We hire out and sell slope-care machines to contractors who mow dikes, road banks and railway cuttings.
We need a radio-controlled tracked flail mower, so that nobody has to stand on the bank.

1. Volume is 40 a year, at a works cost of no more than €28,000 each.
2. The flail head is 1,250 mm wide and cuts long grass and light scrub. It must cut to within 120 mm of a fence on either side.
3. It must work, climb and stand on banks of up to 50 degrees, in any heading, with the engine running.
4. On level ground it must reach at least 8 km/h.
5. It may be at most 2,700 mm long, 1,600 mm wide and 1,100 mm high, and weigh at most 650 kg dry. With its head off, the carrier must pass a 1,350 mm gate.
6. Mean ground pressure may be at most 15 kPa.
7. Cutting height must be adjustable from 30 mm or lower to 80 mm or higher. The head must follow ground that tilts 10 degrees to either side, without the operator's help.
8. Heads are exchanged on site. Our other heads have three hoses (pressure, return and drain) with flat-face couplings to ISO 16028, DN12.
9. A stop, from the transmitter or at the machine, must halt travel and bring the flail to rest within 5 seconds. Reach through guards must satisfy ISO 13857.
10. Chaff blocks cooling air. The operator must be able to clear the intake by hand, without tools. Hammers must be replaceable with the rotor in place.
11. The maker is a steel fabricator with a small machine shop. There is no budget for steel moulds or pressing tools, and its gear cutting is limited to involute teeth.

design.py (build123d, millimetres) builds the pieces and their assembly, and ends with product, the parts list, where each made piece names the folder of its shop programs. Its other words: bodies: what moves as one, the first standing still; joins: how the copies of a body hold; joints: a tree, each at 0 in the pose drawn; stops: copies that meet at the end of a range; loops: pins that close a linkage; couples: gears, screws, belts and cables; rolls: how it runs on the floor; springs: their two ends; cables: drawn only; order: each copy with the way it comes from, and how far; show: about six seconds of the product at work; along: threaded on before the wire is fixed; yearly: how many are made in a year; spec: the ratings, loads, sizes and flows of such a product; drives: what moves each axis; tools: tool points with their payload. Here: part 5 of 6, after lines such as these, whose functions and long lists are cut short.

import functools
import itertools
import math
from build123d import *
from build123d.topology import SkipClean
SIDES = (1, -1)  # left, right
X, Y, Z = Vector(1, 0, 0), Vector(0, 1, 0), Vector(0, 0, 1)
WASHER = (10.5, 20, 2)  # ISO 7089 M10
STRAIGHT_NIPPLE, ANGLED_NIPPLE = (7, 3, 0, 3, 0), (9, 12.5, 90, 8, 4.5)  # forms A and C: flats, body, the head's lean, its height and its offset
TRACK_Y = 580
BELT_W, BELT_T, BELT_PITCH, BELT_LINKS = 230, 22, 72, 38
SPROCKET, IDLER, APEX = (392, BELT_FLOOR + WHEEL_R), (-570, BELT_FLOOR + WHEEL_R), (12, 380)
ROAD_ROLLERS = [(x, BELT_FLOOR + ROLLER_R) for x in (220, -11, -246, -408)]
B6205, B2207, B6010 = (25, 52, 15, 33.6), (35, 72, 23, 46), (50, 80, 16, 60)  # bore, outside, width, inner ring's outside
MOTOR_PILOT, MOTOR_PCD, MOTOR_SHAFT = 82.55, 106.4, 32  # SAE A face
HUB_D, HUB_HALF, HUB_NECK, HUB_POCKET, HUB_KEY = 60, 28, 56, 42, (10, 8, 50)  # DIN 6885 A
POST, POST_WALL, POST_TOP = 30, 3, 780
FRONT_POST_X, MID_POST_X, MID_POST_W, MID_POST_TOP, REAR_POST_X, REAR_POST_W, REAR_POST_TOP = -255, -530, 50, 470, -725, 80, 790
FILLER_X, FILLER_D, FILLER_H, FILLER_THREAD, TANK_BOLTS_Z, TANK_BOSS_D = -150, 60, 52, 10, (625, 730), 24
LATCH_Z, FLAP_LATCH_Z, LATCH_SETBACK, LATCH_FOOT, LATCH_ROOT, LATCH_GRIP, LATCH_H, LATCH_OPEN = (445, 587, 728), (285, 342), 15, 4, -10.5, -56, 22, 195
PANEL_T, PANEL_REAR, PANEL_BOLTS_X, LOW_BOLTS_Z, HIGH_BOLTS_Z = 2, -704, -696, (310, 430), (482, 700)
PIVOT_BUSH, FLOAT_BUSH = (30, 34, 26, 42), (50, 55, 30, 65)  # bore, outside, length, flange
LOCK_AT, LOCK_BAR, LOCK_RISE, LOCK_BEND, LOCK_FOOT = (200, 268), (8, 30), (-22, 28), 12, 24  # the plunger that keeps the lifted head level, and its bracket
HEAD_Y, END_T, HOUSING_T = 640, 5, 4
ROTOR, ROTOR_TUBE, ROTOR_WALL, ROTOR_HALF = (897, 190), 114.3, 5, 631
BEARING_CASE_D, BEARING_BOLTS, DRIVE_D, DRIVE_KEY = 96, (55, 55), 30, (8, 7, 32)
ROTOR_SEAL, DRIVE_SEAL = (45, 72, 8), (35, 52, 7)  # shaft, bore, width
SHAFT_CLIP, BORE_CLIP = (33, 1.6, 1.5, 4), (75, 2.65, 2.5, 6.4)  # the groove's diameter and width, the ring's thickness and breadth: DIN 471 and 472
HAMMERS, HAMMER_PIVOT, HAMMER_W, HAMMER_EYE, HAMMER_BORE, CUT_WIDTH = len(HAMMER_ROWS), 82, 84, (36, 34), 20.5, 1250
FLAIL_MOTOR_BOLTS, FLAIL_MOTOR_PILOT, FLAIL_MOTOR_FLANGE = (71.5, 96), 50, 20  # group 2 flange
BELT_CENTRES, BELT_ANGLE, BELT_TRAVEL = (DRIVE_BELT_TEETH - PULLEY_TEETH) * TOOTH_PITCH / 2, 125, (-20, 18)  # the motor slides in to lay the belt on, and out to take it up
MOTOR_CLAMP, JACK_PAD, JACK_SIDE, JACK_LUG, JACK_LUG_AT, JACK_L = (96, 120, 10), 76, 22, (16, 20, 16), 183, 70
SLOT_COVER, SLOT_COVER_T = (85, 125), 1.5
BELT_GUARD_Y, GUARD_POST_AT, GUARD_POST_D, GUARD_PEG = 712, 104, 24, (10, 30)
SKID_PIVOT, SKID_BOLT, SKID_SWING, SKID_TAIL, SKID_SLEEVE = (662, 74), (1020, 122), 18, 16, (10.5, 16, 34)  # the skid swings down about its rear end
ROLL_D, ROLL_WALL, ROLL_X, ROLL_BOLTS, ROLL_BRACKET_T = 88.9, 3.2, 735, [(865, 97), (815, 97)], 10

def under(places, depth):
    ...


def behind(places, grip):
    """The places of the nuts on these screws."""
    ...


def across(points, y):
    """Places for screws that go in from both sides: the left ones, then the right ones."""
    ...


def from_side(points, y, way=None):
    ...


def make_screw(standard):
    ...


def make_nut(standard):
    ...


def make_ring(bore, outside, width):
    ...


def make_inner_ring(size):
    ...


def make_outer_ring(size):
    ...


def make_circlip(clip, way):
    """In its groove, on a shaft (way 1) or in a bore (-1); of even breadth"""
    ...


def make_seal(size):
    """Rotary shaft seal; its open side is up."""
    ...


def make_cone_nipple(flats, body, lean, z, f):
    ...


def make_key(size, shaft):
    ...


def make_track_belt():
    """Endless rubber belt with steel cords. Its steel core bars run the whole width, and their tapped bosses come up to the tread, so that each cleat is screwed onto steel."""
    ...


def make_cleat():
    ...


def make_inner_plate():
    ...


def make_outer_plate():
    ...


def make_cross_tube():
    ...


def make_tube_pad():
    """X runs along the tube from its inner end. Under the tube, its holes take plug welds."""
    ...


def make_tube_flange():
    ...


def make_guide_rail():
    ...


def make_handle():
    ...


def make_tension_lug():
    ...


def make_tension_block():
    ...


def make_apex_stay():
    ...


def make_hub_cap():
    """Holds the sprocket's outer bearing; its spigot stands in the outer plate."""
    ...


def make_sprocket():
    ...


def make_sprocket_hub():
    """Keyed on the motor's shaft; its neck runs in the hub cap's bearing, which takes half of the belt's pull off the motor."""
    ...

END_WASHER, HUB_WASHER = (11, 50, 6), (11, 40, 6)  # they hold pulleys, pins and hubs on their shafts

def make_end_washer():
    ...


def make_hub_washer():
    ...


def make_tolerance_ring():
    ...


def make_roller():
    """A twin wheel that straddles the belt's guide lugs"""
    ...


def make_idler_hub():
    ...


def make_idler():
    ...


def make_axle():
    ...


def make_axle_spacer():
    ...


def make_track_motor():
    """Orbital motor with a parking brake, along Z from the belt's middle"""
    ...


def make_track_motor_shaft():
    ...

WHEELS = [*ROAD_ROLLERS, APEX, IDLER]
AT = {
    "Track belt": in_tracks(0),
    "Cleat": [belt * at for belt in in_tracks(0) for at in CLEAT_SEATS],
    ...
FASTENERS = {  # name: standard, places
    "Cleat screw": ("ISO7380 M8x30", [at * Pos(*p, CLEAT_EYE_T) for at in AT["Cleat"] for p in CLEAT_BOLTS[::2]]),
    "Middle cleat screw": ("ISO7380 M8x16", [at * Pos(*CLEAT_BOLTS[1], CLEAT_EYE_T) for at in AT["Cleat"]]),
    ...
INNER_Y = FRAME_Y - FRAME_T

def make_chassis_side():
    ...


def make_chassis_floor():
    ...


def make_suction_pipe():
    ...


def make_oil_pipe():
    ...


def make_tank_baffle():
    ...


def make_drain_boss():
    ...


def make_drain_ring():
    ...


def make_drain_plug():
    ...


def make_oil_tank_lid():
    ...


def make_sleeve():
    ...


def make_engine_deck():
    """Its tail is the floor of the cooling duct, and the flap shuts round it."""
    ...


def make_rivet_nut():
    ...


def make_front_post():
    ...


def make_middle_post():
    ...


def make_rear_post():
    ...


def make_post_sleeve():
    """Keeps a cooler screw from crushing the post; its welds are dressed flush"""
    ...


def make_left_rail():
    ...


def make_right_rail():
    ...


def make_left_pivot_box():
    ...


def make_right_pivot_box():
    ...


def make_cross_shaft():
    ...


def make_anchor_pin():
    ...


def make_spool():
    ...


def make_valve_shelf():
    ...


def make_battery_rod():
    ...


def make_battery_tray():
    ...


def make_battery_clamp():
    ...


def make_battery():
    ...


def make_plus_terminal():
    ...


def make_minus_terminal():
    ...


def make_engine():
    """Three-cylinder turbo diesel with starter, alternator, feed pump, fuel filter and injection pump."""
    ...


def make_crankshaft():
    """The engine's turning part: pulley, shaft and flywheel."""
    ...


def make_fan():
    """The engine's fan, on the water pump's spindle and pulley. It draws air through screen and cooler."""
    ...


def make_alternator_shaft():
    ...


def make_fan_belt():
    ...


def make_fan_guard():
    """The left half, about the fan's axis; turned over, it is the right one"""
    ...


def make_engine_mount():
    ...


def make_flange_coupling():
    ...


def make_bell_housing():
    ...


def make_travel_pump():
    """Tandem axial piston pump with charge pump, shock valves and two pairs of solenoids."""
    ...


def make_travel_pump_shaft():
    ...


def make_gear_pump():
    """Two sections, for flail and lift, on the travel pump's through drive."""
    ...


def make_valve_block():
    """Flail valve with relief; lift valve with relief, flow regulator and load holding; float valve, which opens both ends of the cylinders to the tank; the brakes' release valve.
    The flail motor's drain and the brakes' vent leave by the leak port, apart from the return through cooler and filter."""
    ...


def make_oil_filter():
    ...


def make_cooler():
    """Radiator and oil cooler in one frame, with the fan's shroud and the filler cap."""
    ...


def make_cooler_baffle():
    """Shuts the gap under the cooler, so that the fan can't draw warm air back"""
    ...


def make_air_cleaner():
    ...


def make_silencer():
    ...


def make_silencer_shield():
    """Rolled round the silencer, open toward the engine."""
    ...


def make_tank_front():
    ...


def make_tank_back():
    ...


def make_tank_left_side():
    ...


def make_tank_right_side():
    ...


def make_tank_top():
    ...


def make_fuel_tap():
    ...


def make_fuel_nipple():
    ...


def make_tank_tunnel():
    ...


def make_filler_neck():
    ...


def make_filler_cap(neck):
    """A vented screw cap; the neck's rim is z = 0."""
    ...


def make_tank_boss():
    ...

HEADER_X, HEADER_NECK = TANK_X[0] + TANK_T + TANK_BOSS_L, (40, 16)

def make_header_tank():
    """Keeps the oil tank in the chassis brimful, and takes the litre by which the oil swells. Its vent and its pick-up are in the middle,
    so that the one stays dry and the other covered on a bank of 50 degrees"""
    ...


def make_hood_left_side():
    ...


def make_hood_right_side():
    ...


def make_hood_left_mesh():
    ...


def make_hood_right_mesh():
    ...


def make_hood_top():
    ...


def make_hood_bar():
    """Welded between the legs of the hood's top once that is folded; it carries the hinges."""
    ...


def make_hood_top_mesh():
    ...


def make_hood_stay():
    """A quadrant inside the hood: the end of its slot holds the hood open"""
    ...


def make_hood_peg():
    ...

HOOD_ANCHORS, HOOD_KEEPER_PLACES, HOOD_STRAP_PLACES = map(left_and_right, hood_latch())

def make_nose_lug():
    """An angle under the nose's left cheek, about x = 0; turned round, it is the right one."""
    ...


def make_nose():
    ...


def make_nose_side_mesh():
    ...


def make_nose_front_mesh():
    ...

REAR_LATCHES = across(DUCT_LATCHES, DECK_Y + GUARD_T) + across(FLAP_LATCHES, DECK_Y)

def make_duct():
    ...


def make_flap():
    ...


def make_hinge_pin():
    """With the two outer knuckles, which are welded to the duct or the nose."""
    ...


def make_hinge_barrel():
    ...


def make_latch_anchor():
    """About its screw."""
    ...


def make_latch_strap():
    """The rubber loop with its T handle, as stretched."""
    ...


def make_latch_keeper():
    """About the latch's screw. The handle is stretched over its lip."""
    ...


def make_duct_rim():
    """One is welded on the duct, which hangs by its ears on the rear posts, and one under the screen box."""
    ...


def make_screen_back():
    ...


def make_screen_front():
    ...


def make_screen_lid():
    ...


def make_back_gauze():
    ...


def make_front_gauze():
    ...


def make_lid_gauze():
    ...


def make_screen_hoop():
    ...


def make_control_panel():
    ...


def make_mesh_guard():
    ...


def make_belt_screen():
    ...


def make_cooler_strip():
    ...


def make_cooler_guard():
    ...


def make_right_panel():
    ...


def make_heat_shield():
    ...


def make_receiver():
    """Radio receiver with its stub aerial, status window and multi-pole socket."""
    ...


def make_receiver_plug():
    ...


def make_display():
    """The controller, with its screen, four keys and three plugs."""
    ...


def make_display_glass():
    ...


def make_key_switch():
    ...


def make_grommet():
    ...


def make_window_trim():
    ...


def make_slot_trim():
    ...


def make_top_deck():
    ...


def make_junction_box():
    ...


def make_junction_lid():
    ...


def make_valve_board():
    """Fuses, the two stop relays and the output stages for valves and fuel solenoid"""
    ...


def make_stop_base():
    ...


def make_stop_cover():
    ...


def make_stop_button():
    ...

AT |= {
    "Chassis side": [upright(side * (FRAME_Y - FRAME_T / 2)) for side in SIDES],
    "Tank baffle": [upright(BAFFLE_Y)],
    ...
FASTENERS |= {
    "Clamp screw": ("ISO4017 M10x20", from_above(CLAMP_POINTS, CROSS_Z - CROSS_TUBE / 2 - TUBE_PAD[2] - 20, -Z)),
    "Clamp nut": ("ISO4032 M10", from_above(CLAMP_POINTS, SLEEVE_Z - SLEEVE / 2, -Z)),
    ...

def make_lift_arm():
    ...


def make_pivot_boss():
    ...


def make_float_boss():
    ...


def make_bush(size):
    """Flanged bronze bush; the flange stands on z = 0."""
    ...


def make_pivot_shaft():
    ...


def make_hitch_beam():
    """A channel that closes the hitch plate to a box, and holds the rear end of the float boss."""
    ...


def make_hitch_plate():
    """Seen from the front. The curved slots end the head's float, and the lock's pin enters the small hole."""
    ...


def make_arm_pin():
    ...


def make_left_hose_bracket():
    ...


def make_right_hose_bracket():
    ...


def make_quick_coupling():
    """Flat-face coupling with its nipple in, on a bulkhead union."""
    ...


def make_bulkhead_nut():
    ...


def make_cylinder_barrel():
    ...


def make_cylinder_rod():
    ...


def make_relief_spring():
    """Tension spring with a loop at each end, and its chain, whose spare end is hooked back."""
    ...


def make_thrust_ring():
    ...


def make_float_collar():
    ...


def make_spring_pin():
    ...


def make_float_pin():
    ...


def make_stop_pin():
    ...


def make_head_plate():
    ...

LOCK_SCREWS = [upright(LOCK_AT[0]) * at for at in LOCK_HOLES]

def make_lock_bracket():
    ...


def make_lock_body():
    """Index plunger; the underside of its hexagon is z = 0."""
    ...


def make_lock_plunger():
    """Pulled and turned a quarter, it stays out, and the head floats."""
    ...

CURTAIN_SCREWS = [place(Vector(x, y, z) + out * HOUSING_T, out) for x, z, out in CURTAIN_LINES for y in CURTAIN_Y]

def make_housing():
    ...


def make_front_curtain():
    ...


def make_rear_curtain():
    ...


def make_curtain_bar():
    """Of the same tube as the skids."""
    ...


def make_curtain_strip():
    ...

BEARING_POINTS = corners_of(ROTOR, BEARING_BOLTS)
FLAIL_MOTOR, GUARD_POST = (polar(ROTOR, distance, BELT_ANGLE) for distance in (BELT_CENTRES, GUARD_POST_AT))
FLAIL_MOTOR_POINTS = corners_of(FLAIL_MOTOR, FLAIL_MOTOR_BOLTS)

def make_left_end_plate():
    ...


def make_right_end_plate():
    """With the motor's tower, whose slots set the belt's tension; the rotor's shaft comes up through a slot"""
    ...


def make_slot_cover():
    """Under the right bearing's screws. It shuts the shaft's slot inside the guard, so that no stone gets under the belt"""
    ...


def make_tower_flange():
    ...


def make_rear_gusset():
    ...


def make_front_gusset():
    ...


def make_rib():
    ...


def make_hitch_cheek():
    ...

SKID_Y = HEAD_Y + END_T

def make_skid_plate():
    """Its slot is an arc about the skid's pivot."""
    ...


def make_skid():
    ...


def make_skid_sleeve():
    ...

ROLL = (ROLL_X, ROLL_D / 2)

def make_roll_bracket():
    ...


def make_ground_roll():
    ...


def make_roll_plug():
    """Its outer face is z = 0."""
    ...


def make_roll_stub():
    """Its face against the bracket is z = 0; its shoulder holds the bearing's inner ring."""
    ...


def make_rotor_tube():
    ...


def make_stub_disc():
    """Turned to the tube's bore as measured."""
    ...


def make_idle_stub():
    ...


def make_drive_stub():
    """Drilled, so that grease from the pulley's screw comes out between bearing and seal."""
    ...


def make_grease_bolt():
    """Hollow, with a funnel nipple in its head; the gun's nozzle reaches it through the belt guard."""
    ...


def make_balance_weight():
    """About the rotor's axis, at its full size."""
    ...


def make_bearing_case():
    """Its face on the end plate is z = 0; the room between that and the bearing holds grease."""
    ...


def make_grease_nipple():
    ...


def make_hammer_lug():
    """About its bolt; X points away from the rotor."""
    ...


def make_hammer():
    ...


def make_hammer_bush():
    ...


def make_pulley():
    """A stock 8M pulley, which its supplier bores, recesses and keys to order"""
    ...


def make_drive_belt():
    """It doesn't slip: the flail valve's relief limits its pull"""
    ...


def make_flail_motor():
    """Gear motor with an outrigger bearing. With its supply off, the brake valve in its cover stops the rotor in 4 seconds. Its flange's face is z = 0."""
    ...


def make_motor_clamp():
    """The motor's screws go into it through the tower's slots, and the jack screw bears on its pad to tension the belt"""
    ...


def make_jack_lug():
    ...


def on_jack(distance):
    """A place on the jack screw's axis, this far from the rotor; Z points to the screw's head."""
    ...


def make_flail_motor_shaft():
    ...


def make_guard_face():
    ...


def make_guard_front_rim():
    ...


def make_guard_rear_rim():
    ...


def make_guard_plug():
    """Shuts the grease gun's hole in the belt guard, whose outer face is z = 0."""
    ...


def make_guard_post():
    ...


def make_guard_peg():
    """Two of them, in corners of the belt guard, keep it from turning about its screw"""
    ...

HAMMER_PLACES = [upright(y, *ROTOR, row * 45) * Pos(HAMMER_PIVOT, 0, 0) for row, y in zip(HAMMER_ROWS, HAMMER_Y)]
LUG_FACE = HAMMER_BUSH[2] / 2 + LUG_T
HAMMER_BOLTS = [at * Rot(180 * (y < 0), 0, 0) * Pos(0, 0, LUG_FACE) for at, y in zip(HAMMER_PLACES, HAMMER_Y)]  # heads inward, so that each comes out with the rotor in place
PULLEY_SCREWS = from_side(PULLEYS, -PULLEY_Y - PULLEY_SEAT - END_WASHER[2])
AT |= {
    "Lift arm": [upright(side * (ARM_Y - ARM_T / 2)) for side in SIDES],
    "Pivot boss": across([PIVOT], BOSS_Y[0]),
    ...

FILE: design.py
FASTENERS |= {
    "Pin screw": ("ISO4017 M10x25", under(AT["Pin washer"], -END_WASHER[2])),
    "Curtain screw": ("ISO7380 M6x16", CURTAIN_SCREWS),
    "Lock screw": ("ISO7380 M8x25", LOCK_SCREWS),
    "Lock nut": ("ISO7040 M8", behind(LOCK_SCREWS, HOUSING_T + LOCK_BAR[0])),
    "Skid screw": ("ISO7380 M10x30", behind(across([SKID_BOLT], SKID_Y), END_T)),
    "Skid nut": ("ISO7040 M10", under(AT["Skid washer"], -WASHER[2])),
    "Skid pivot screw": ("ISO4017 M10x55", under(AT["Skid sleeve"], -SKID_SLEEVE[2])),
    "Skid pivot nut": ("ISO7040 M10", behind(AT["Skid sleeve"], END_T)),
    "Bracket screw": ("ISO7380 M10x16", across(ROLL_BOLTS, SKID_Y)),
    "Roll screw": ("ISO4017 M12x30", across([ROLL], HEAD_Y)),
    "Bearing screw": ("ISO7380 M10x16", from_side(BEARING_POINTS, SKID_Y) + from_side(BEARING_POINTS, -SKID_Y - SLOT_COVER_T)),
    "Hammer bolt": ("ISO4017 M14x70", HAMMER_BOLTS),
    "Hammer nut": ("ISO7040 M14", behind(HAMMER_BOLTS, 2 * LUG_FACE)),
    "Pulley screw": ("ISO4017 M10x25", PULLEY_SCREWS[1:]),
    "Flail motor screw": ("ISO4762 M8x35", from_side(FLAIL_MOTOR_POINTS, FLAIL_MOTOR_FLANGE - HEAD_Y, Y)),
    "Belt jack screw": (f"ISO4017 M8x{JACK_L}", [on_jack(BELT_CENTRES - JACK_PAD - JACK_L)]),
    "Belt jack nut": ("ISO4035 M8", [on_jack(JACK_LUG_AT - JACK_LUG[2] / 2)]),
    "Guard screw": ("ISO4017 M10x16", from_side([GUARD_POST], -BELT_GUARD_Y - PANEL_T)),
}


def places_of(name):
    """Where the copies of a piece stand; one that is drawn about the machine's datum stands there."""
    return FASTENERS[name][1] if name in FASTENERS else AT.get(name, [Location()])


def copies(name, piece):
    return [at * piece for at in places_of(name)]


def fasteners(name):
    standard = FASTENERS[name][0]
    return copies(name, make_screw(standard) if "x" in standard else make_nut(standard))


if __name__ == "__main__":
    assembly = Compound(children=[
        *copies("Wheel bearing inner ring", make_inner_ring(B6205)),  # Wheel bearing inner ring
        *copies("Roll bearing inner ring", make_inner_ring(B6205)),  # Roll bearing inner ring
        *copies("Rotor bearing inner ring", make_inner_ring(B2207)),  # Rotor bearing inner ring
        *copies("Hub bearing inner ring", make_inner_ring(B6010)),  # Hub bearing inner ring
        *copies("Wheel bearing outer ring", make_outer_ring(B6205)),  # Wheel bearing outer ring
        *copies("Roll bearing outer ring", make_outer_ring(B6205)),  # Roll bearing outer ring
        *copies("Rotor bearing outer ring", make_outer_ring(B2207)),  # Rotor bearing outer ring
        *copies("Hub bearing outer ring", make_outer_ring(B6010)),  # Hub bearing outer ring
        *copies("Sprocket key", make_key(HUB_KEY, MOTOR_SHAFT)),  # Sprocket key
        *copies("Pulley key", make_key(DRIVE_KEY, DRIVE_D)),  # Pulley key
        *copies("Track belt", make_track_belt()),  # Track belt
        *copies("Cleat", make_cleat()),  # Cleat
        *copies("Inner plate", make_inner_plate()),  # Inner plate
        *copies("Outer plate", make_outer_plate()),  # Outer plate
        *copies("Cross tube", make_cross_tube()),  # Cross tube
        *copies("Tube pad", make_tube_pad()),  # Tube pad
        *copies("Tube flange", make_tube_flange()),  # Tube flange
        *copies("Guide rail", make_guide_rail()),  # Guide rail
        *copies("Handle", make_handle()),  # Handle
        *copies("Tension lug", make_tension_lug()),  # Tension lug
        *copies("Tension block", make_tension_block()),  # Tension block
        *copies("Apex stay", make_apex_stay()),  # Apex stay
        *copies("Hub cap", make_hub_cap()),  # Hub cap
        *copies("Sprocket", make_sprocket()),  # Sprocket
        *copies("Sprocket hub", make_sprocket_hub()),  # Sprocket hub
        *copies("Pin washer", make_end_washer()),  # Pin washer
        *copies("Pulley washer", make_end_washer()),  # Pulley washer
        *copies("Hub washer", make_hub_washer()),  # Hub washer
        *copies("Tolerance ring", make_tolerance_ring()),  # Tolerance ring
        *copies("Roller", make_roller()),  # Roller
        *copies("Idler hub", make_idler_hub()),  # Idler hub
        *copies("Idler", make_idler()),  # Idler
        *copies("Axle", make_axle()),  # Axle
        *copies("Axle spacer", make_axle_spacer()),  # Axle spacer
        *copies("Track motor", make_track_motor()),  # Track motor
        *copies("Track motor shaft", make_track_motor_shaft()),  # Track motor shaft
        *copies("Chassis side", make_chassis_side()),  # Chassis side
        *copies("Chassis floor", make_chassis_floor()),  # Chassis floor
        *copies("Suction pipe", make_suction_pipe()),  # Suction pipe
        *copies("Return pipe", make_suction_pipe()),  # Return pipe
        *copies("Oil pipe", make_oil_pipe()),  # Oil pipe
        *copies("Drain boss", make_drain_boss()),  # Drain boss
        *copies("Drain ring", make_drain_ring()),  # Drain ring
        *copies("Drain plug", make_drain_plug()),  # Drain plug
        *copies("Oil tank lid", make_oil_tank_lid()),  # Oil tank lid
        *copies("Tank baffle", make_tank_baffle()),  # Tank baffle
        *copies("Header tank", make_header_tank()),  # Header tank
        *copies("Oil cap", make_filler_cap(HEADER_NECK[0])),  # Oil cap
        *copies("Fuel cap", make_filler_cap(FILLER_D)),  # Fuel cap
        *copies("Sleeve", make_sleeve()),  # Sleeve
        *copies("Engine deck", make_engine_deck()),  # Engine deck
        *copies("Rivet nut", make_rivet_nut()),  # Rivet nut
        *copies("Front post", make_front_post()),  # Front post
        *copies("Middle post", make_middle_post()),  # Middle post
        *copies("Rear post", make_rear_post()),  # Rear post
        *copies("Post sleeve", make_post_sleeve()),  # Post sleeve
        *copies("Left rail", make_left_rail()),  # Left rail
        *copies("Right rail", make_right_rail()),  # Right rail
        *copies("Left pivot box", make_left_pivot_box()),  # Left pivot box
        *copies("Right pivot box", make_right_pivot_box()),  # Right pivot box
        *copies("Cross shaft", make_cross_shaft()),  # Cross shaft
        *copies("Anchor pin", make_anchor_pin()),  # Anchor pin
        *copies("Spool", make_spool()),  # Spool
        *copies("Valve shelf", make_valve_shelf()),  # Valve shelf
        *copies("Battery rod", make_battery_rod()),  # Battery rod
        *copies("Battery tray", make_battery_tray()),  # Battery tray
        *copies("Battery clamp", make_battery_clamp()),  # Battery clamp
        *copies("Battery", make_battery()),  # Battery
        *copies("Plus terminal", make_plus_terminal()),  # Plus terminal
        *copies("Minus terminal", make_minus_terminal()),  # Minus terminal
        *copies("Engine", make_engine()),  # Engine
        *copies("Crankshaft", make_crankshaft()),  # Crankshaft
        *copies("Fan", make_fan()),  # Fan
        *copies("Alternator shaft", make_alternator_shaft()),  # Alternator shaft
        *copies("Fan belt", make_fan_belt()),  # Fan belt
        *copies("Fan guard", make_fan_guard()),  # Fan guard
        *copies("Engine mount", make_engine_mount()),  # Engine mount
        *copies("Flange coupling", make_flange_coupling()),  # Flange coupling
        *copies("Bell housing", make_bell_housing()),  # Bell housing
        *copies("Travel pump", make_travel_pump()),  # Travel pump
        *copies("Travel pump shaft", make_travel_pump_shaft()),  # Travel pump shaft
        *copies("Gear pump", make_gear_pump()),  # Gear pump
        *copies("Valve block", make_valve_block()),  # Valve block
        *copies("Oil filter", make_oil_filter()),  # Oil filter
        *copies("Cooler", make_cooler()),  # Cooler
        *copies("Cooler baffle", make_cooler_baffle()),  # Cooler baffle
        *copies("Air cleaner", make_air_cleaner()),  # Air cleaner
        *copies("Silencer", make_silencer()),  # Silencer
        *copies("Silencer shield", make_silencer_shield()),  # Silencer shield
        *copies("Tank front", make_tank_front()),  # Tank front
        *copies("Tank back", make_tank_back()),  # Tank back
        *copies("Tank left side", make_tank_left_side()),  # Tank left side
        *copies("Tank right side", make_tank_right_side()),  # Tank right side
        *copies("Tank top", make_tank_top()),  # Tank top
        *copies("Fuel port", make_drain_boss()),  # Fuel port
        *copies("Fuel ring", make_drain_ring()),  # Fuel ring
        *copies("Fuel tap", make_fuel_tap()),  # Fuel tap
        *copies("Fuel nipple", make_fuel_nipple()),  # Fuel nipple
        *copies("Tank tunnel", make_tank_tunnel()),  # Tank tunnel
        *copies("Filler neck", make_filler_neck()),  # Filler neck
        *copies("Tank boss", make_tank_boss()),  # Tank boss
        *copies("Hood left side", make_hood_left_side()),  # Hood left side
        *copies("Hood right side", make_hood_right_side()),  # Hood right side
        *copies("Hood left mesh", make_hood_left_mesh()),  # Hood left mesh
        *copies("Hood right mesh", make_hood_right_mesh()),  # Hood right mesh
        *copies("Hood top", make_hood_top()),  # Hood top
        *copies("Hood bar", make_hood_bar()),  # Hood bar
        *copies("Hood top mesh", make_hood_top_mesh()),  # Hood top mesh
        *copies("Hood stay", make_hood_stay()),  # Hood stay
        *copies("Hood peg", make_hood_peg()),  # Hood peg
        *copies("Nose lug", make_nose_lug()),  # Nose lug
        *copies("Nose", make_nose()),  # Nose
        *copies("Nose side mesh", make_nose_side_mesh()),  # Nose side mesh
        *copies("Nose front mesh", make_nose_front_mesh()),  # Nose front mesh
        *copies("Duct", make_duct()),  # Duct
        *copies("Flap", make_flap()),  # Flap
        *copies("Hinge pin", make_hinge_pin()),  # Hinge pin
        *copies("Hinge barrel", make_hinge_barrel()),  # Hinge barrel
        *copies("Latch anchor", make_latch_anchor()),  # Latch anchor
        *copies("Latch strap", make_latch_strap()),  # Latch strap
        *copies("Latch keeper", make_latch_keeper()),  # Latch keeper
        *copies("Duct rim", make_duct_rim()),  # Duct rim
        *copies("Screen back", make_screen_back()),  # Screen back
        *copies("Screen front", make_screen_front()),  # Screen front
        *copies("Screen lid", make_screen_lid()),  # Screen lid
        *copies("Back gauze", make_back_gauze()),  # Back gauze
        *copies("Front gauze", make_front_gauze()),  # Front gauze
        *copies("Lid gauze", make_lid_gauze()),  # Lid gauze
        *copies("Screen hoop", make_screen_hoop()),  # Screen hoop
        *copies("Control panel", make_control_panel()),  # Control panel
        *copies("Mesh guard", make_mesh_guard()),  # Mesh guard
        *copies("Belt screen", make_belt_screen()),  # Belt screen
        *copies("Cooler strip", make_cooler_strip()),  # Cooler strip
        *copies("Cooler guard", make_cooler_guard()),  # Cooler guard
        *copies("Right panel", make_right_panel()),  # Right panel
        *copies("Heat shield", make_heat_shield()),  # Heat shield
        *copies("Receiver", make_receiver()),  # Receiver
        *copies("Receiver plug", make_receiver_plug()),  # Receiver plug
        *copies("Display", make_display()),  # Display
        *copies("Display glass", make_display_glass()),  # Display glass
        *copies("Key switch", make_key_switch()),  # Key switch
        *copies("Grommet", make_grommet()),  # Grommet
        *copies("Window trim", make_window_trim()),  # Window trim
        *copies("Slot trim", make_slot_trim()),  # Slot trim
        *copies("Top deck", make_top_deck()),  # Top deck
        *copies("Junction box", make_junction_box()),  # Junction box
        *copies("Junction lid", make_junction_lid()),  # Junction lid
        *copies("Valve board", make_valve_board()),  # Valve board
        *copies("Stop base", make_stop_base()),  # Stop base
        *copies("Stop cover", make_stop_cover()),  # Stop cover
        *copies("Stop button", make_stop_button()),  # Stop button
        *copies("Lift arm", make_lift_arm()),  # Lift arm
        *copies("Pivot boss", make_pivot_boss()),  # Pivot boss
        *copies("Float boss", make_float_boss()),  # Float boss
        *copies("Pivot bush", make_bush(PIVOT_BUSH)),  # Pivot bush
        *copies("Float bush", make_bush(FLOAT_BUSH)),  # Float bush
        *copies("Pivot shaft", make_pivot_shaft()),  # Pivot shaft
        *copies("Pivot nipple", make_cone_nipple(*STRAIGHT_NIPPLE)),  # Pivot nipple
        *copies("Float nipple", make_cone_nipple(*ANGLED_NIPPLE)),  # Float nipple
        *copies("Hitch beam", make_hitch_beam()),  # Hitch beam
        *copies("Hitch plate", make_hitch_plate()),  # Hitch plate
        *copies("Arm pin", make_arm_pin()),  # Arm pin
        *copies("Left hose bracket", make_left_hose_bracket()),  # Left hose bracket
        *copies("Right hose bracket", make_right_hose_bracket()),  # Right hose bracket
        *copies("Quick coupling", make_quick_coupling()),  # Quick coupling
        *copies("Bulkhead nut", make_bulkhead_nut()),  # Bulkhead nut
        *copies("Cylinder barrel", make_cylinder_barrel()),  # Cylinder barrel
        *copies("Cylinder rod", make_cylinder_rod()),  # Cylinder rod
        *copies("Relief spring", make_relief_spring()),  # Relief spring
        *copies("Thrust ring", make_thrust_ring()),  # Thrust ring
        *copies("Float collar", make_float_collar()),  # Float collar
        *copies("Spring pin", make_spring_pin()),  # Spring pin
        *copies("Float pin", make_float_pin()),  # Float pin
        *copies("Stop pin", make_stop_pin()),  # Stop pin
        *copies("Head plate", make_head_plate()),  # Head plate
        *copies("Lock bracket", make_lock_bracket()),  # Lock bracket
        *copies("Lock body", make_lock_body()),  # Lock body
        *copies("Lock plunger", make_lock_plunger()),  # Lock plunger
        *copies("Housing", make_housing()),  # Housing
        *copies("Front curtain", make_front_curtain()),  # Front curtain
        *copies("Rear curtain", make_rear_curtain()),  # Rear curtain
        *copies("Curtain strip", make_curtain_strip()),  # Curtain strip
        *copies("Curtain bar", make_curtain_bar()),  # Curtain bar
        *copies("Left end plate", make_left_end_plate()),  # Left end plate
        *copies("Right end plate", make_right_end_plate()),  # Right end plate
        *copies("Tower flange", make_tower_flange()),  # Tower flange
        *copies("Rear gusset", make_rear_gusset()),  # Rear gusset
        *copies("Front gusset", make_front_gusset()),  # Front gusset
        *copies("Rib", make_rib()),  # Rib
        *copies("Hitch cheek", make_hitch_cheek()),  # Hitch cheek
        *copies("Skid plate", make_skid_plate()),  # Skid plate
        *copies("Skid", make_skid()),  # Skid
        *copies("Skid sleeve", make_skid_sleeve()),  # Skid sleeve
        *copies("Skid washer", make_ring(*WASHER)),  # Skid washer
        *copies("Roll bracket", make_roll_bracket()),  # Roll bracket
        *copies("Ground roll", make_ground_roll()),  # Ground roll
        *copies("Roll plug", make_roll_plug()),  # Roll plug
        *copies("Roll stub", make_roll_stub()),  # Roll stub
        *copies("Rotor tube", make_rotor_tube()),  # Rotor tube
        *copies("Idle stub", make_idle_stub()),  # Idle stub
        *copies("Drive stub", make_drive_stub()),  # Drive stub
        *copies("Stub disc", make_stub_disc()),  # Stub disc
        *copies("Balance weight", make_balance_weight()),  # Balance weight
        *copies("Shaft circlip", make_circlip(SHAFT_CLIP, 1)),  # Shaft circlip
        *copies("Bore circlip", make_circlip(BORE_CLIP, -1)),  # Bore circlip
        *copies("Rotor seal", make_seal(ROTOR_SEAL)),  # Rotor seal
        *copies("Drive seal", make_seal(DRIVE_SEAL)),  # Drive seal
        *copies("Grease bolt", make_grease_bolt()),  # Grease bolt
        *copies("Bearing case", make_bearing_case()),  # Bearing case
        *copies("Grease nipple", make_grease_nipple()),  # Grease nipple
        *copies("Hammer lug", make_hammer_lug()),  # Hammer lug
        *copies("Hammer", make_hammer()),  # Hammer
        *copies("Hammer bush", make_hammer_bush()),  # Hammer bush
        *copies("Pulley", make_pulley()),  # Pulley
        *copies("Drive belt", make_drive_belt()),  # Drive belt
        *copies("Slot cover", make_slot_cover()),  # Slot cover
        *copies("Flail motor", make_flail_motor()),  # Flail motor
        *copies("Flail motor shaft", make_flail_motor_shaft()),  # Flail motor shaft
        *copies("Motor clamp", make_motor_clamp()),  # Motor clamp
        *copies("Jack lug", make_jack_lug()),  # Jack lug
        *copies("Guard face", make_guard_face()),  # Guard face
        *copies("Guard front rim", make_guard_front_rim()),  # Guard front rim
        *copies("Guard rear rim", make_guard_rear_rim()),  # Guard rear rim
        *copies("Guard plug", make_guard_plug()),  # Guard plug
        *copies("Guard post", make_guard_post()),  # Guard post
        *copies("Guard peg", make_guard_peg()),  # Guard peg
        *fasteners("Cleat screw"),  # Cleat screw, thread lock
        *fasteners("Middle cleat screw"),  # Middle cleat screw, thread lock
        *fasteners("Inner axle screw"),  # Inner axle screw, thread lock
        *fasteners("Outer axle screw"),  # Outer axle screw, thread lock
        *fasteners("Stay screw"),  # Stay screw, thread lock
        *fasteners("Idler screw"),  # Idler screw, thread lock
        *fasteners("Jack screw"),  # Jack screw
        *fasteners("Jack nut"),  # Jack nut
        *fasteners("Plate screw"),  # Plate screw, thread lock
        *fasteners("Spare bolt"),  # Spare bolt
        *fasteners("Spare nut"),  # Spare nut
        *fasteners("Cap screw"),  # Cap screw, thread lock
        *fasteners("Cap nut"),  # Cap nut
        *fasteners("Track motor screw"),  # Track motor screw, thread lock
        *fasteners("Hub screw"),  # Hub screw, thread lock
        *fasteners("Clamp screw"),  # Clamp screw, thread lock
        *fasteners("Clamp nut"),  # Clamp nut
        *fasteners("Width bolt"),  # Width bolt
        *fasteners("Width nut"),  # Width nut
        *fasteners("Battery nut"),  # Battery nut
        *fasteners("Upper mount nut"),  # Upper mount nut
        *fasteners("Lower mount nut"),  # Lower mount nut
        *fasteners("Coupling screw"),  # Coupling screw, thread lock
        *fasteners("Bell screw"),  # Bell screw, thread lock
        *fasteners("Pump screw"),  # Pump screw, thread lock
        *fasteners("Gear pump screw"),  # Gear pump screw, thread lock
        *fasteners("Valve screw"),  # Valve screw, thread lock
        *fasteners("Shelf nut"),  # Shelf nut
        *fasteners("Fan guard screw"),  # Fan guard screw, thread lock
        *fasteners("Cooler screw"),  # Cooler screw, thread lock
        *fasteners("Cleaner screw"),  # Cleaner screw, thread lock
        *fasteners("Silencer screw"),  # Silencer screw, thread lock
        *fasteners("Tank screw"),  # Tank screw, thread lock
        *fasteners("Header screw"),  # Header screw, thread lock
        *fasteners("Nose screw"),  # Nose screw, thread lock
        *fasteners("Latch screw"),  # Latch screw, thread lock
        *fasteners("Latch nut"),  # Latch nut
        *fasteners("Rim screw"),  # Rim screw
        *fasteners("Rim nut"),  # Rim nut
        *fasteners("Panel screw"),  # Panel screw, thread lock
        *fasteners("Unit screw"),  # Unit screw, thread lock
        *fasteners("Deck screw"),  # Deck screw, thread lock
        *fasteners("Junction screw"),  # Junction screw, thread lock
        *fasteners("Lid screw"),  # Lid screw
        *fasteners("Board screw"),  # Board screw
        *fasteners("Stop screw"),  # Stop screw
        *fasteners("Pin screw"),  # Pin screw, thread lock
        *fasteners("Curtain screw"),  # Curtain screw, thread lock
        *fasteners("Lock screw"),  # Lock screw
        *fasteners("Lock nut"),  # Lock nut
        *fasteners("Skid screw"),  # Skid screw
        *fasteners("Skid nut"),  # Skid nut
        *fasteners("Skid pivot screw"),  # Skid pivot screw
        *fasteners("Skid pivot nut"),  # Skid pivot nut
        *fasteners("Bracket screw"),  # Bracket screw, thread lock
        *fasteners("Roll screw"),  # Roll screw, thread lock
        *fasteners("Bearing screw"),  # Bearing screw, thread lock
        *fasteners("Hammer bolt"),  # Hammer bolt
        *fasteners("Hammer nut"),  # Hammer nut
        *fasteners("Pulley screw"),  # Pulley screw, thread lock
        *fasteners("Flail motor screw"),  # Flail motor screw
        *fasteners("Belt jack screw"),  # Belt jack screw
        *fasteners("Belt jack nut"),  # Belt jack nut
        *fasteners("Guard screw"),  # Guard screw, thread lock
    ])


# ---- Names of copies, joins and steps of assembly

LOCKED = {f"{name} screw" for name in ("Cleat", "Middle cleat", "Inner axle", "Outer axle", "Stay", "Idler", "Plate", "Cap", "Track motor", "Hub", "Clamp", "Coupling", "Bell", "Pump", "Gear pump", "Valve", "Cooler", "Fan guard",
                                       "Cleaner", "Silencer", "Tank", "Header", "Nose", "Latch", "Panel", "Unit", "Deck", "Junction", "Pin", "Curtain", "Bracket", "Roll", "Bearing", "Pulley",
                                       "Guard")}  # set with medium thread lock; the silencer's with a high-temperature grade


def label(name):
    return f"{name}, thread lock" if name in LOCKED else name


def named(name, side=0, which=None):
    """The copies of a piece: all, or those of the left or the right side; which picks among them."""
    count = len(places_of(name))
    every = [f"{label(name)}-{k + 1}" for k in range(count)]
    every = every if not side else every[:count // 2] if side > 0 else every[count // 2:]
    return every if which is None else every[which] if isinstance(which, slice) else [every[k] for k in which]


def put(copies, way=None, travel=60):
    copies = [copies] if isinstance(copies, str) else copies
    return [{"put": copies, "from": [round(v, 5) for v in Vector(way).normalized()], "travel": travel} if way else {"put": copies}]


def along_axes(copies, travel=60, sense=1):
    """Each copy comes along its own Z, as a screw does; those of one direction share a step."""
    ways = {}
    for copy in copies:
        name, _, number = copy.rpartition("-")
        at = places_of(name.partition(",")[0])[int(number) - 1]
        ways.setdefault(tuple(round(sense * v, 5) + 0 for v in at.z_axis.direction), []).append(copy)
    return [step for way, these in ways.items() for step in put(these, way, travel)]


def screw_in(*names, side=0):
    return [step for name in names for step in along_axes(named(name, side), 20 + int(FASTENERS[name][0].partition("x")[2] or 20))]


def route(copies, *moves):
    """Straight moves, from the place outward."""
    return [{"put": [copies] if isinstance(copies, str) else copies, "path": [[round(v, 3) for v in move] for move in moves]}]


def wind(*copies):
    """Endless belts: each is laid over its wheels while the idler, motor or alternator is slack, and then tensioned"""
    return [{"put": [copy], "in_place": "wound"} for copy in copies]


def group(name, steps, way=None, travel=100):
    """Built aside, then put in."""
    return [{"group": name, "steps": steps}, *put("@" + name, way, travel)]


def joined(how, first, *others):
    return [[first, other, how] for other in others]


def pairs(how, firsts, seconds):
    return [[a, b, how] for a, b in zip(firsts, seconds)]


def twice(copies):
    return [copy for copy in copies for _ in range(2)]


def hinge(name, on, at, axis, **more):
    return {"name": name, "type": "hinge", "on": on, "moves": name, "at": list(at), "axis": list(axis), **more}


HAND = {1: "left", -1: "right"}
WHEEL_NAMES = [*(f"road roller {k + 1}" for k in range(len(ROAD_ROLLERS))), "apex roller", "idler"]


def track_steps(side):
    own, out = functools.partial(named, side=side), Y * side
    steps = put(own("Inner plate")) + put(own("Cross tube"), -out, 200) + put(own("Tube flange"), out) + along_axes(own("Tube pad"), 30)
    steps += put(own("Guide rail", which=[0]) + own("Tension lug", which=[0]), -out)
    steps += put(own("Track motor") + own("Track motor shaft"), -out, 130) + screw_in("Track motor screw", side=side) + put(own("Sprocket key"), X, 15)
    sprocket = put(own("Sprocket hub")) + put(own("Sprocket"), out, 100) + put(own("Hub bearing inner ring") + own("Hub bearing outer ring"), out)
    steps += group(f"{HAND[side]} sprocket", sprocket, out) + put(own("Hub washer"), out) + put(own("Hub screw"), out, 90)
    for k, name, way in ((5, "idler", out), *((k, WHEEL_NAMES[k], -Z if k < 4 else out) for k in range(5))):
        wheel = put(own("Idler hub")) + put(own("Idler"), out, 80) if name == "idler" else put(own("Roller", which=[k])) + along_axes(own("Tolerance ring", which=[2 * k, 2 * k + 1]))
        bearing = [own("Wheel bearing inner ring", which=[n]) + own("Wheel bearing outer ring", which=[n]) for n in (2 * k, 2 * k + 1)]
        wheel += put(bearing[0], -out) + put(own("Axle", which=[k]), out, 140) + put(bearing[1], out) + along_axes(own("Axle spacer", which=[2 * k, 2 * k + 1]))
        steps += group(f"{HAND[side]} {name}", wheel, way, 220)
    steps += put(own("Axle", which=[-1]), out, 150) + screw_in("Inner axle screw", side=side)
    plate = put(own("Outer plate")) + put(own("Guide rail", which=[1]) + own("Tension lug", which=[1]) + own("Handle"), out) + put(own("Cap nut"), -out) + screw_in("Spare bolt", "Spare nut", side=side)
    steps += group(f"{HAND[side]} outer plate", plate, out)
    steps += put(own("Hub cap"), out) + screw_in("Cap screw", side=side)  # first, so that the cap's bearing centres the loose plate on the motor's shaft
    steps += screw_in("Plate screw", "Outer axle screw", side=side) + put(own("Apex stay"), out) + screw_in("Stay screw", side=side)
    steps += along_axes(own("Tension block")) + screw_in("Idler screw", "Jack nut", side=side)
    steps += [step for copy, face in zip(own("Jack screw"), (-1, 1)) for step in route(copy, X * 90, out * 120 * face)]
    return steps + wind(*own("Track belt")) + put(own("Cleat"), out, BELT_W + 10) + screw_in("Cleat screw", "Middle cleat screw", side=side)

def track_joins(side):
    own = functools.partial(named, side=side)
    plates = own("Inner plate") + own("Outer plate")
    return (joined("weld", plates[0], *own("Cross tube")) + pairs("weld", own("Cross tube"), own("Tube flange")) + pairs("weld", twice(own("Cross tube")), own("Tube pad")) + pairs("weld", plates, own("Guide rail"))
            + pairs("weld", plates, own("Tension lug")) + joined("weld", plates[1], *own("Handle")) + pairs("weld", own("Sprocket"), own("Sprocket hub"))
            + pairs("weld", own("Idler"), own("Idler hub")) + joined("weld", plates[1], *own("Cap nut")) + pairs("press", own("Hub bearing inner ring"), own("Sprocket hub"))
            + pairs("press", own("Tolerance ring"), twice(own("Roller"))) + pairs("press", own("Wheel bearing outer ring"), own("Tolerance ring") + twice(own("Idler hub"))))


def track_bodies(side):
    own = functools.partial(named, side=side)
    wheels = [*([roller, *own("Tolerance ring", which=[2 * k, 2 * k + 1])] for k, roller in enumerate(own("Roller"))), own("Idler") + own("Idler hub")]
    drive = [copy for name in ("Sprocket", "Sprocket hub", "Hub bearing inner ring", "Track motor shaft", "Sprocket key", "Hub washer", "Hub screw") for copy in own(name)]
    return {f"{HAND[side]} track": drive, **{f"{HAND[side]} {name}": wheels[k] + own("Wheel bearing outer ring", which=[2 * k, 2 * k + 1]) for k, name in enumerate(WHEEL_NAMES)}}


TRACK_JOINTS = [hinge(f"{HAND[side]} {name}", "frame", (x, side * TRACK_Y, z), Y) for side in SIDES for name, (x, z) in zip(["track", *WHEEL_NAMES], [SPROCKET, *WHEELS])]
TRACK_COUPLES = [{"follows": f"{HAND[side]} {name}", "drive": f"{HAND[side]} track", "between": [wheel, *named("Sprocket", side)], "belt": named("Track belt", side)[0]}
                 for side in SIDES for name, wheel in zip(WHEEL_NAMES, named("Roller", side) + named("Idler", side))]


def one(*names):
    return [copy for name in names for copy in named(name)]


def each(names, way, travel=60):
    return [step for name in names for step in put(named(name), way, travel)]


def from_sides(*names, travel=60, sense=1):
    return [step for name in names for side in SIDES for step in put(named(name, side), Y * side * sense, travel)]


def sideways(name, first, rest, which=slice(None)):
    """Pieces that leave along their axis, then aside; rest gives the further moves for each place."""
    return [step for copy, at in zip(named(name)[which], places_of(name)[which]) for step in route(copy, at.z_axis.direction * first, *rest(at))]


def pulley_set(k):
    return [named(name)[k] for name in ("Pulley", "Pulley key", "Pulley washer")] + one(("Grease bolt", "Pulley screw")[k])


def outward(at):
    return Y * math.copysign(1, at.position.Y)


def off_rotor(at):
    return [Vector(at.position.X - ROTOR[0], 0, at.position.Z - ROTOR[1]) * 2]


def wall_of(at):
    """The tube or wall that a rivet nut is set in."""
    x, y, z = at.position
    posts = {"Front post": FRONT_POST_X, "Middle post": MID_POST_X, "Rear post": REAR_POST_X}
    if x > 0:
        return "Chassis floor-1" if abs(y) < INNER_Y else named("Chassis side", y)[0]
    if z > POST_TOP - POST:
        return "Left rail-1" if y > 0 else "Right rail-1"
    return named(min(posts, key=lambda name: abs(posts[name] - x)), y)[0]


ON_DUCT, ON_FLAP, ON_HOOD = slice(2 * len(LATCH_Z)), slice(2 * len(LATCH_Z), len(REAR_LATCHES)), slice(len(REAR_LATCHES), None)
DUCT_KEEPERS, FLAP_KEEPERS, HOOD_KEEPERS = (named("Latch keeper", which=where) for where in (ON_DUCT, ON_FLAP, ON_HOOD))
FLAP_STRAPS, HOOD_STRAPS = ({f"{cover} latch {k + 1}": strap for k, strap in enumerate(named("Latch strap", which=where))} for cover, where in (("flap", ON_FLAP), ("hood", ON_HOOD)))
LATCH_UNITS = [[*pair] for pair in zip(one("Latch anchor"), one("Latch strap"))]
FRONT_MOUNTS, REAR_MOUNTS = slice(2), slice(2, None)
CHASSIS_STEPS = (put("Chassis side-1") + each(["Chassis floor", "Tank baffle", "Oil tank lid"], -Y, 40) + put("Battery tray-1", Z, 320) + along_axes(one("Suction pipe", "Return pipe", "Oil pipe")) + put("Drain boss-1", -Z)
                 + put("Valve shelf-1", -Y, 40) + put(one("Shelf nut"), -Z, 20) + put("Chassis side-2", -Y) + each(["Sleeve", "Cross shaft"], Y, 560) + put(one("Clamp nut"), -Z, 20)
                 + along_axes(one("Anchor pin")) + put("Left pivot box-1", Y, 130) + put("Right pivot box-1", -Y, 130)
                 + each(["Engine deck", "Rear post", "Middle post", "Front post", "Left rail", "Right rail"], Z, 320) + put("Cooler baffle-1", -X) + from_sides("Post sleeve")
                 + along_axes(one("Rivet nut"), 30) + each(["Drain ring", "Drain plug"], -Z, 30))
ENGINE_STEPS = (put(one("Engine", "Crankshaft", "Alternator shaft")) + put("Fan-1", -X) + wind("Fan belt-1") + put("Flange coupling-1", X) + screw_in("Coupling screw") + put("Bell housing-1", X) + screw_in("Bell screw"))
TANK_STEPS = (put("Tank tunnel-1") + put("Tank front-1", X) + put("Tank back-1", -X) + put("Tank left side-1", Y) + put("Tank right side-1", -Y) + each(["Tank top", "Filler neck"], Z)
              + along_axes(one("Fuel port", "Tank boss")) + along_axes(one("Fuel ring")) + along_axes(one("Fuel tap", "Fuel nipple")))
HOOD_STEPS = (put("Hood top-1") + put("Hood bar-1", X) + put("Hood top mesh-1", (-1, 0, -1), 300) + group("left hood side", put("Hood left side-1") + put("Hood left mesh-1", -Y), Y)
              + group("right hood side", put("Hood right side-1") + put("Hood right mesh-1", Y), -Y)
              + group("nose", put("Nose-1") + put("Nose front mesh-1", -X, 450) + from_sides("Nose side mesh", sense=-1) + put(one("Nose lug"), -Z), -Z)
              + [step for k in (1, 2) for step in put([one("Hinge pin")[k], one("Hinge barrel")[k]], X)] + put(one("Hood stay"), -X, 640) + along_axes(one("Hood peg") + HOOD_KEEPERS)
              + [step for latch, at in zip(LATCH_UNITS[ON_HOOD], HOOD_ANCHORS) for step in put(latch, at.z_axis.direction)] + along_axes(named("Latch screw", which=ON_HOOD) + one("Latch nut"), 40))
DECK_STEPS = (put("Top deck-1") + along_axes(one("Grommet", "Window trim"), 30) + put("Junction box-1", Z) + screw_in("Junction screw") + put("Valve board-1", Z) + screw_in("Board screw") + put("Junction lid-1", Z) + screw_in("Lid screw")
              + put(one("Stop base", "Stop cover", "Stop button"), Z) + screw_in("Stop screw"))
PANEL_STEPS = put("Control panel-1") + put("Slot trim-1", Y, 30) + put(one("Receiver", "Receiver plug"), Y) + put(one("Display", "Display glass"), Y) + put("Key switch-1", Y) + screw_in("Unit screw")
EXHAUST_STEPS = put("Silencer-1") + put("Silencer shield-1", X, 420) + put("Heat shield-1", Y) + screw_in("Silencer screw")
SCREEN_STEPS = put("Duct rim-2") + each(["Screen back", "Screen front"], Z, 200) + put("Screen hoop-1", Z, 200) + put("Screen hoop-2", Z) + put("Screen lid-1", Z) + each(["Lid gauze", "Back gauze", "Front gauze"], -Z, 220)
DUCT_STEPS = (put("Duct-1") + put("Duct rim-1", Z) + put("Flap-1", -Z) + put(["Hinge pin-1", "Hinge barrel-1"], (-1, 0, -0.3)) + along_axes(DUCT_KEEPERS + FLAP_KEEPERS)
              + group("screen box", SCREEN_STEPS, Z) + screw_in("Rim screw", "Rim nut"))
LIFT_STEPS = (put("Hitch plate-1") + put("Hitch beam-1", -X) + put("Float boss-1", X, 90) + from_sides("Lift arm") + from_sides("Pivot boss", "Arm pin", travel=120)
              + each(["Left hose bracket", "Right hose bracket"], Z) + along_axes(one("Pivot bush", "Float bush"), 40) + along_axes(one("Quick coupling", "Bulkhead nut"), 80) + along_axes(one("Pivot nipple"), 30))
ROTOR_STEPS = put("Rotor tube-1")
for side, shaft in zip(SIDES, one("Idle stub", "Drive stub")):
    ROTOR_STEPS += group(f"{HAND[side]} stub", put(shaft) + put(named("Stub disc", side, [1]), Y * side, 150) + put(named("Stub disc", side, [0]), -Y * side), Y * side, 200)
for k, at in enumerate(HAMMER_PLACES):
    ROTOR_STEPS += put(named("Hammer lug", which=[2 * k, 2 * k + 1]), at.x_axis.direction)
for k, at in enumerate(HAMMER_PLACES):
    ROTOR_STEPS += group(f"bushed hammer {k + 1}", put(named("Hammer", which=[k])) + put(named("Hammer bush", which=[k]), Y), at.x_axis.direction, 60)
ROTOR_STEPS += sideways("Hammer bolt", 90, off_rotor) + sideways("Hammer nut", 24, off_rotor) + [step for copy, at in zip(one("Balance weight"), AT["Balance weight"]) for step in put(copy, at.x_axis.direction, 120)]
ROLL_STEPS = put("Ground roll-1") + from_sides("Roll plug")
for side in SIDES:
    bearing = put(named("Bearing case", side)) + put(named("Rotor bearing inner ring", side) + named("Rotor bearing outer ring", side), -Y * side) + put("Bore circlip-1", Y) * (side < 0) + put(named("Rotor seal", side), -Y * side)
    ROTOR_STEPS += group(f"{HAND[side]} rotor bearing", bearing, Y * side, 130) + put(named("Shaft circlip", side), Y * side, 100) + put("Drive seal-1", -Y, 80) * (side < 0)
    ROLL_STEPS += put(named("Roll bearing inner ring", side) + named("Roll bearing outer ring", side), Y * side)
ROLL_STEPS += from_sides("Roll stub", "Roll bracket") + screw_in("Roll screw")
HEAD_STEPS = (put("Housing-1") + put("Left end plate-1", Y) + put("Curtain bar-1", -Y) + put("Right end plate-1", -Y) + each(["Rib", "Hitch cheek"], Z, 200) + put("Head plate-1", -X) + each(["Float pin", "Stop pin"], -X)
              + each(["Rear gusset", "Front gusset", "Tower flange"], Y) + each(["Guard post", "Guard peg", "Jack lug"], -Y) + put("Float nipple-1", X, 20)
              + group("float lock", put("Lock bracket-1") + route(one("Lock body", "Lock plunger"), X * 40, Y * 60), -LOCK_SCREWS[0].z_axis.direction) + screw_in("Lock screw", "Lock nut")
              + each(["Front curtain", "Rear curtain", "Curtain strip"], -Z, 320) + screw_in("Curtain screw")
              + group("rotor", ROTOR_STEPS, -Z, 400) + put("Slot cover-1", -Y) + screw_in("Bearing screw") + put("Grease nipple-1", Y) + group("ground roll", ROLL_STEPS, -Z, 150) + screw_in("Bracket screw")
              + [step for side in SIDES for step in group(f"{HAND[side]} skid", put(named("Skid plate", side)) + put(named("Skid", side), Y * side) + put(named("Skid sleeve", side), Y * side), Y * side)]
              + screw_in("Skid pivot screw", "Skid pivot nut") + sideways("Skid screw", 32, off_rotor) + along_axes(one("Skid washer")) + screw_in("Skid nut")
              + put(one("Flail motor", "Flail motor shaft"), Y, 70) + put("Motor clamp-1", -Y) + along_axes(one("Flail motor screw"), 180)
              + sideways("Belt jack nut", 6, lambda at: [-Y * 60]) + sideways("Belt jack screw", 48, lambda at: [-Y * 60])
              + put(one("Pulley key"), X, 15) + each(["Pulley", "Pulley washer"], -Y) + screw_in("Pulley screw") + put("Grease bolt-1", -Y)
              + wind(*one("Drive belt")) + group("belt guard", put("Guard face-1") + each(["Guard front rim", "Guard rear rim"], Y), -Y) + screw_in("Guard screw") + along_axes(one("Guard plug"), 30))
ORDER = (CHASSIS_STEPS + put(one("Engine mount"), Z, 620) + sideways("Lower mount nut", 24, lambda at: [outward(at) * -80, Z * 600], FRONT_MOUNTS) + put(named("Lower mount nut", which=REAR_MOUNTS), -Z, 40)
         + group("engine", ENGINE_STEPS, Z, 650) + put(named("Upper mount nut", which=FRONT_MOUNTS), Z, 500) + sideways("Upper mount nut", 24, lambda at: [outward(at) * 100], REAR_MOUNTS)
         + route(one("Travel pump", "Travel pump shaft"), X * 70, Z * 10, X * 700) + sideways("Pump screw", 37, lambda at: [outward(at) * 54, Z * 450]) + route("Gear pump-1", X * 90, Z * 450) + screw_in("Gear pump screw")
         + group("fuel tank", TANK_STEPS, Z, 500) + sideways("Tank screw", 44, lambda at: [outward(at) * 100]) + each(["Fuel cap", "Valve block", "Oil filter"], Z, 100) + screw_in("Valve screw")
         + put(one("Header tank", "Oil cap"), Z, 200) + screw_in("Header screw")
         + each(["Battery rod", "Battery", "Battery clamp", "Plus terminal", "Minus terminal"], Z, 280) + screw_in("Battery nut")
         + group("top deck", DECK_STEPS, Z, 150) + screw_in("Deck screw") + put("Air cleaner-1", Z, 200) + put(one("Cleaner screw"), Z, 220) + put("Cooler-1", -X, 150)
         + [step for side, copy in zip(SIDES, one("Fan guard")) for step in route(copy, Y * side * 60, -Z * 26, Y * side * 200)] + screw_in("Fan guard screw")
         + group("control panel", PANEL_STEPS, Y) + group("exhaust", EXHAUST_STEPS, -Y)
         + each(["Mesh guard", "Belt screen", "Cooler strip"], Y) + each(["Right panel", "Cooler guard"], -Y, 20) + screw_in("Cooler screw", "Panel screw")
         + group("duct", DUCT_STEPS, -X, 150) + [step for latch, at in zip(LATCH_UNITS, REAR_LATCHES) for step in put(latch, outward(at))] + along_axes(named("Latch screw", which=slice(len(REAR_LATCHES))), 40)
         + group("hood", HOOD_STEPS, Z, 560) + screw_in("Nose screw")
         + [{"group": "lift", "steps": LIFT_STEPS}] + route("@lift", X * 80, -Z * 14, X * 620) + put("Pivot shaft-1", Y, 560)
         + [step for side in SIDES for step in put(named("Cylinder barrel", side) + named("Cylinder rod", side), Y * side, 110)]
         + along_axes(one("Spool"), 100) + from_sides("Relief spring") + along_axes(one("Pin washer"), 100) + screw_in("Pin screw")
         + [step for side in SIDES for step in group(f"{HAND[side]} track", track_steps(side), Y * side, 200)] + screw_in("Width bolt", "Width nut", "Clamp screw")
         + put("Thrust ring-1", X) + put("Float collar-1", Z, 120) + group("head", HEAD_STEPS, X, 150) + put("Spring pin-1", Z, 100))

# Welds are MAG fillets, TIG on the fuel tank; mesh and wire are tacked to their frames. Both tanks are welded tight and left bare inside.
JOINS = (track_joins(1) + track_joins(-1)
         + [join for side in one("Chassis side") for join in joined("weld", side, *one("Chassis floor", "Oil tank lid", "Valve shelf", "Sleeve", "Cross shaft", "Engine deck"))]
         + pairs("weld", one("Chassis side"), one("Left pivot box", "Right pivot box")) + joined("weld", "Sleeve-2", *one("Left pivot box", "Right pivot box"))
         + joined("weld", "Cross shaft-1", *one("Anchor pin")) + joined("weld", "Oil tank lid-1", *one("Chassis floor", "Tank baffle", "Suction pipe", "Return pipe", "Oil pipe", "Battery tray"))
         + joined("weld", "Chassis floor-1", "Drain boss-1", "Tank baffle-1") + joined("weld", "Valve shelf-1", *one("Shelf nut")) + pairs("weld", one("Clamp nut"), twice(one("Sleeve")) * 2)
         + joined("weld", "Cooler baffle-1", *one("Rear post", "Engine deck")) + pairs("crimp", one("Rivet nut"), map(wall_of, AT["Rivet nut"])) + joined("clamp", "Battery-1", *one("Plus terminal", "Minus terminal"))
         + joined("weld", "Engine deck-1", *one("Front post", "Middle post", "Rear post")) + joined("weld", "Left rail-1", "Front post-1", "Rear post-1") + joined("weld", "Right rail-1", "Rear post-2")
         + [join for side in SIDES for join in joined("weld", *named("Rear post", side), *named("Post sleeve", side))]
         + [join for wall in one("Tank front", "Tank back") for join in joined("weld", wall, *one("Tank tunnel", "Tank top", "Tank left side", "Tank right side"))]
         + [join for wall in one("Tank left side", "Tank right side") for join in joined("weld", wall, *one("Tank tunnel", "Tank top"))]
         + joined("weld", "Tank top-1", "Filler neck-1") + pairs("weld", one("Fuel port"), ["Tank tunnel-1"] * 2 + ["Tank back-1"]) + pairs("weld", one("Tank boss"), ["Tank back-1"] * 4 + ["Tank front-1"] * 2)
         + joined("weld", "Hood top-1", *one("Hood bar", "Hood left side", "Hood right side", "Hood top mesh", "Hood stay")) + joined("weld", "Hood bar-1", "Hood top mesh-1", *one("Hinge barrel")[1:])
         + pairs("weld", one("Hood left side", "Hood right side"), HOOD_KEEPERS)
         + pairs("weld", one("Hood left side", "Hood right side"), one("Hood left mesh", "Hood right mesh"))
         + joined("weld", "Nose-1", *one("Nose side mesh", "Nose front mesh", "Nose lug", "Hood peg"), *one("Hinge pin")[1:]) + joined("weld", "Silencer-1", "Silencer shield-1")
         + joined("weld", "Duct-1", "Duct rim-1", "Hinge pin-1", *DUCT_KEEPERS) + joined("weld", "Flap-1", "Hinge barrel-1", *FLAP_KEEPERS)
         + pairs("snap", named("Latch strap", which=ON_DUCT), DUCT_KEEPERS)
         + [join for wall in one("Screen back", "Screen front") for join in joined("weld", wall, "Duct rim-2", "Screen lid-1")] + joined("weld", "Screen back-1", *one("Screen hoop"))
         + pairs("glue", one("Screen back", "Screen front", "Screen lid"), one("Back gauze", "Front gauze", "Lid gauze"))
         + joined("weld", "Hitch plate-1", *one("Lift arm", "Float boss")) + joined("weld", "Hitch beam-1", *one("Lift arm", "Hitch plate", "Float boss"))
         + [join for names in (("Pivot boss",), ("Arm pin",), ("Left hose bracket", "Right hose bracket")) for join in pairs("weld", one("Lift arm"), one(*names))]
         + joined("weld", "Hitch plate-1", *one("Left hose bracket", "Right hose bracket"))
         + pairs("press", one("Pivot bush", "Float bush"), twice(one("Pivot boss", "Float boss"))) + joined("press", "Spring pin-1", "Float collar-1", "Float pin-1")
         + joined("weld", "Housing-1", *one("Left end plate", "Right end plate", "Rib", "Hitch cheek", "Rear gusset", "Front gusset"))
         + joined("weld", "Right end plate-1", *one("Rear gusset", "Front gusset", "Tower flange", "Guard post", "Guard peg", "Jack lug")) + joined("weld", "Head plate-1", *one("Hitch cheek", "Float pin", "Stop pin"))
         + joined("weld", "Curtain bar-1", *one("Left end plate", "Right end plate"))
         + pairs("weld", one("Skid plate", "Skid sleeve"), one("Skid", "Skid")) + joined("weld", "Guard face-1", *one("Guard front rim", "Guard rear rim"))
         + joined("weld", "Rotor tube-1", *one("Stub disc", "Hammer lug", "Balance weight")) + pairs("weld", one("Stub disc"), twice(one("Idle stub", "Drive stub")))
         + pairs("press", one("Rotor bearing inner ring"), one("Idle stub", "Drive stub")) + pairs("snap", one("Shaft circlip", "Bore circlip"), one("Idle stub", "Drive stub") + ["Bearing case-2"])
         + pairs("press", one("Rotor seal", "Drive seal"), one("Bearing case") + ["Bearing case-2"]) + joined("weld", "Ground roll-1", *one("Roll plug"))
         + pairs("press", one("Roll bearing outer ring"), one("Roll plug")) + pairs("press", one("Roll bearing inner ring"), one("Roll stub")))

HAMMER_NAMES = [f"hammer {k + 1}" for k in range(HAMMERS)]
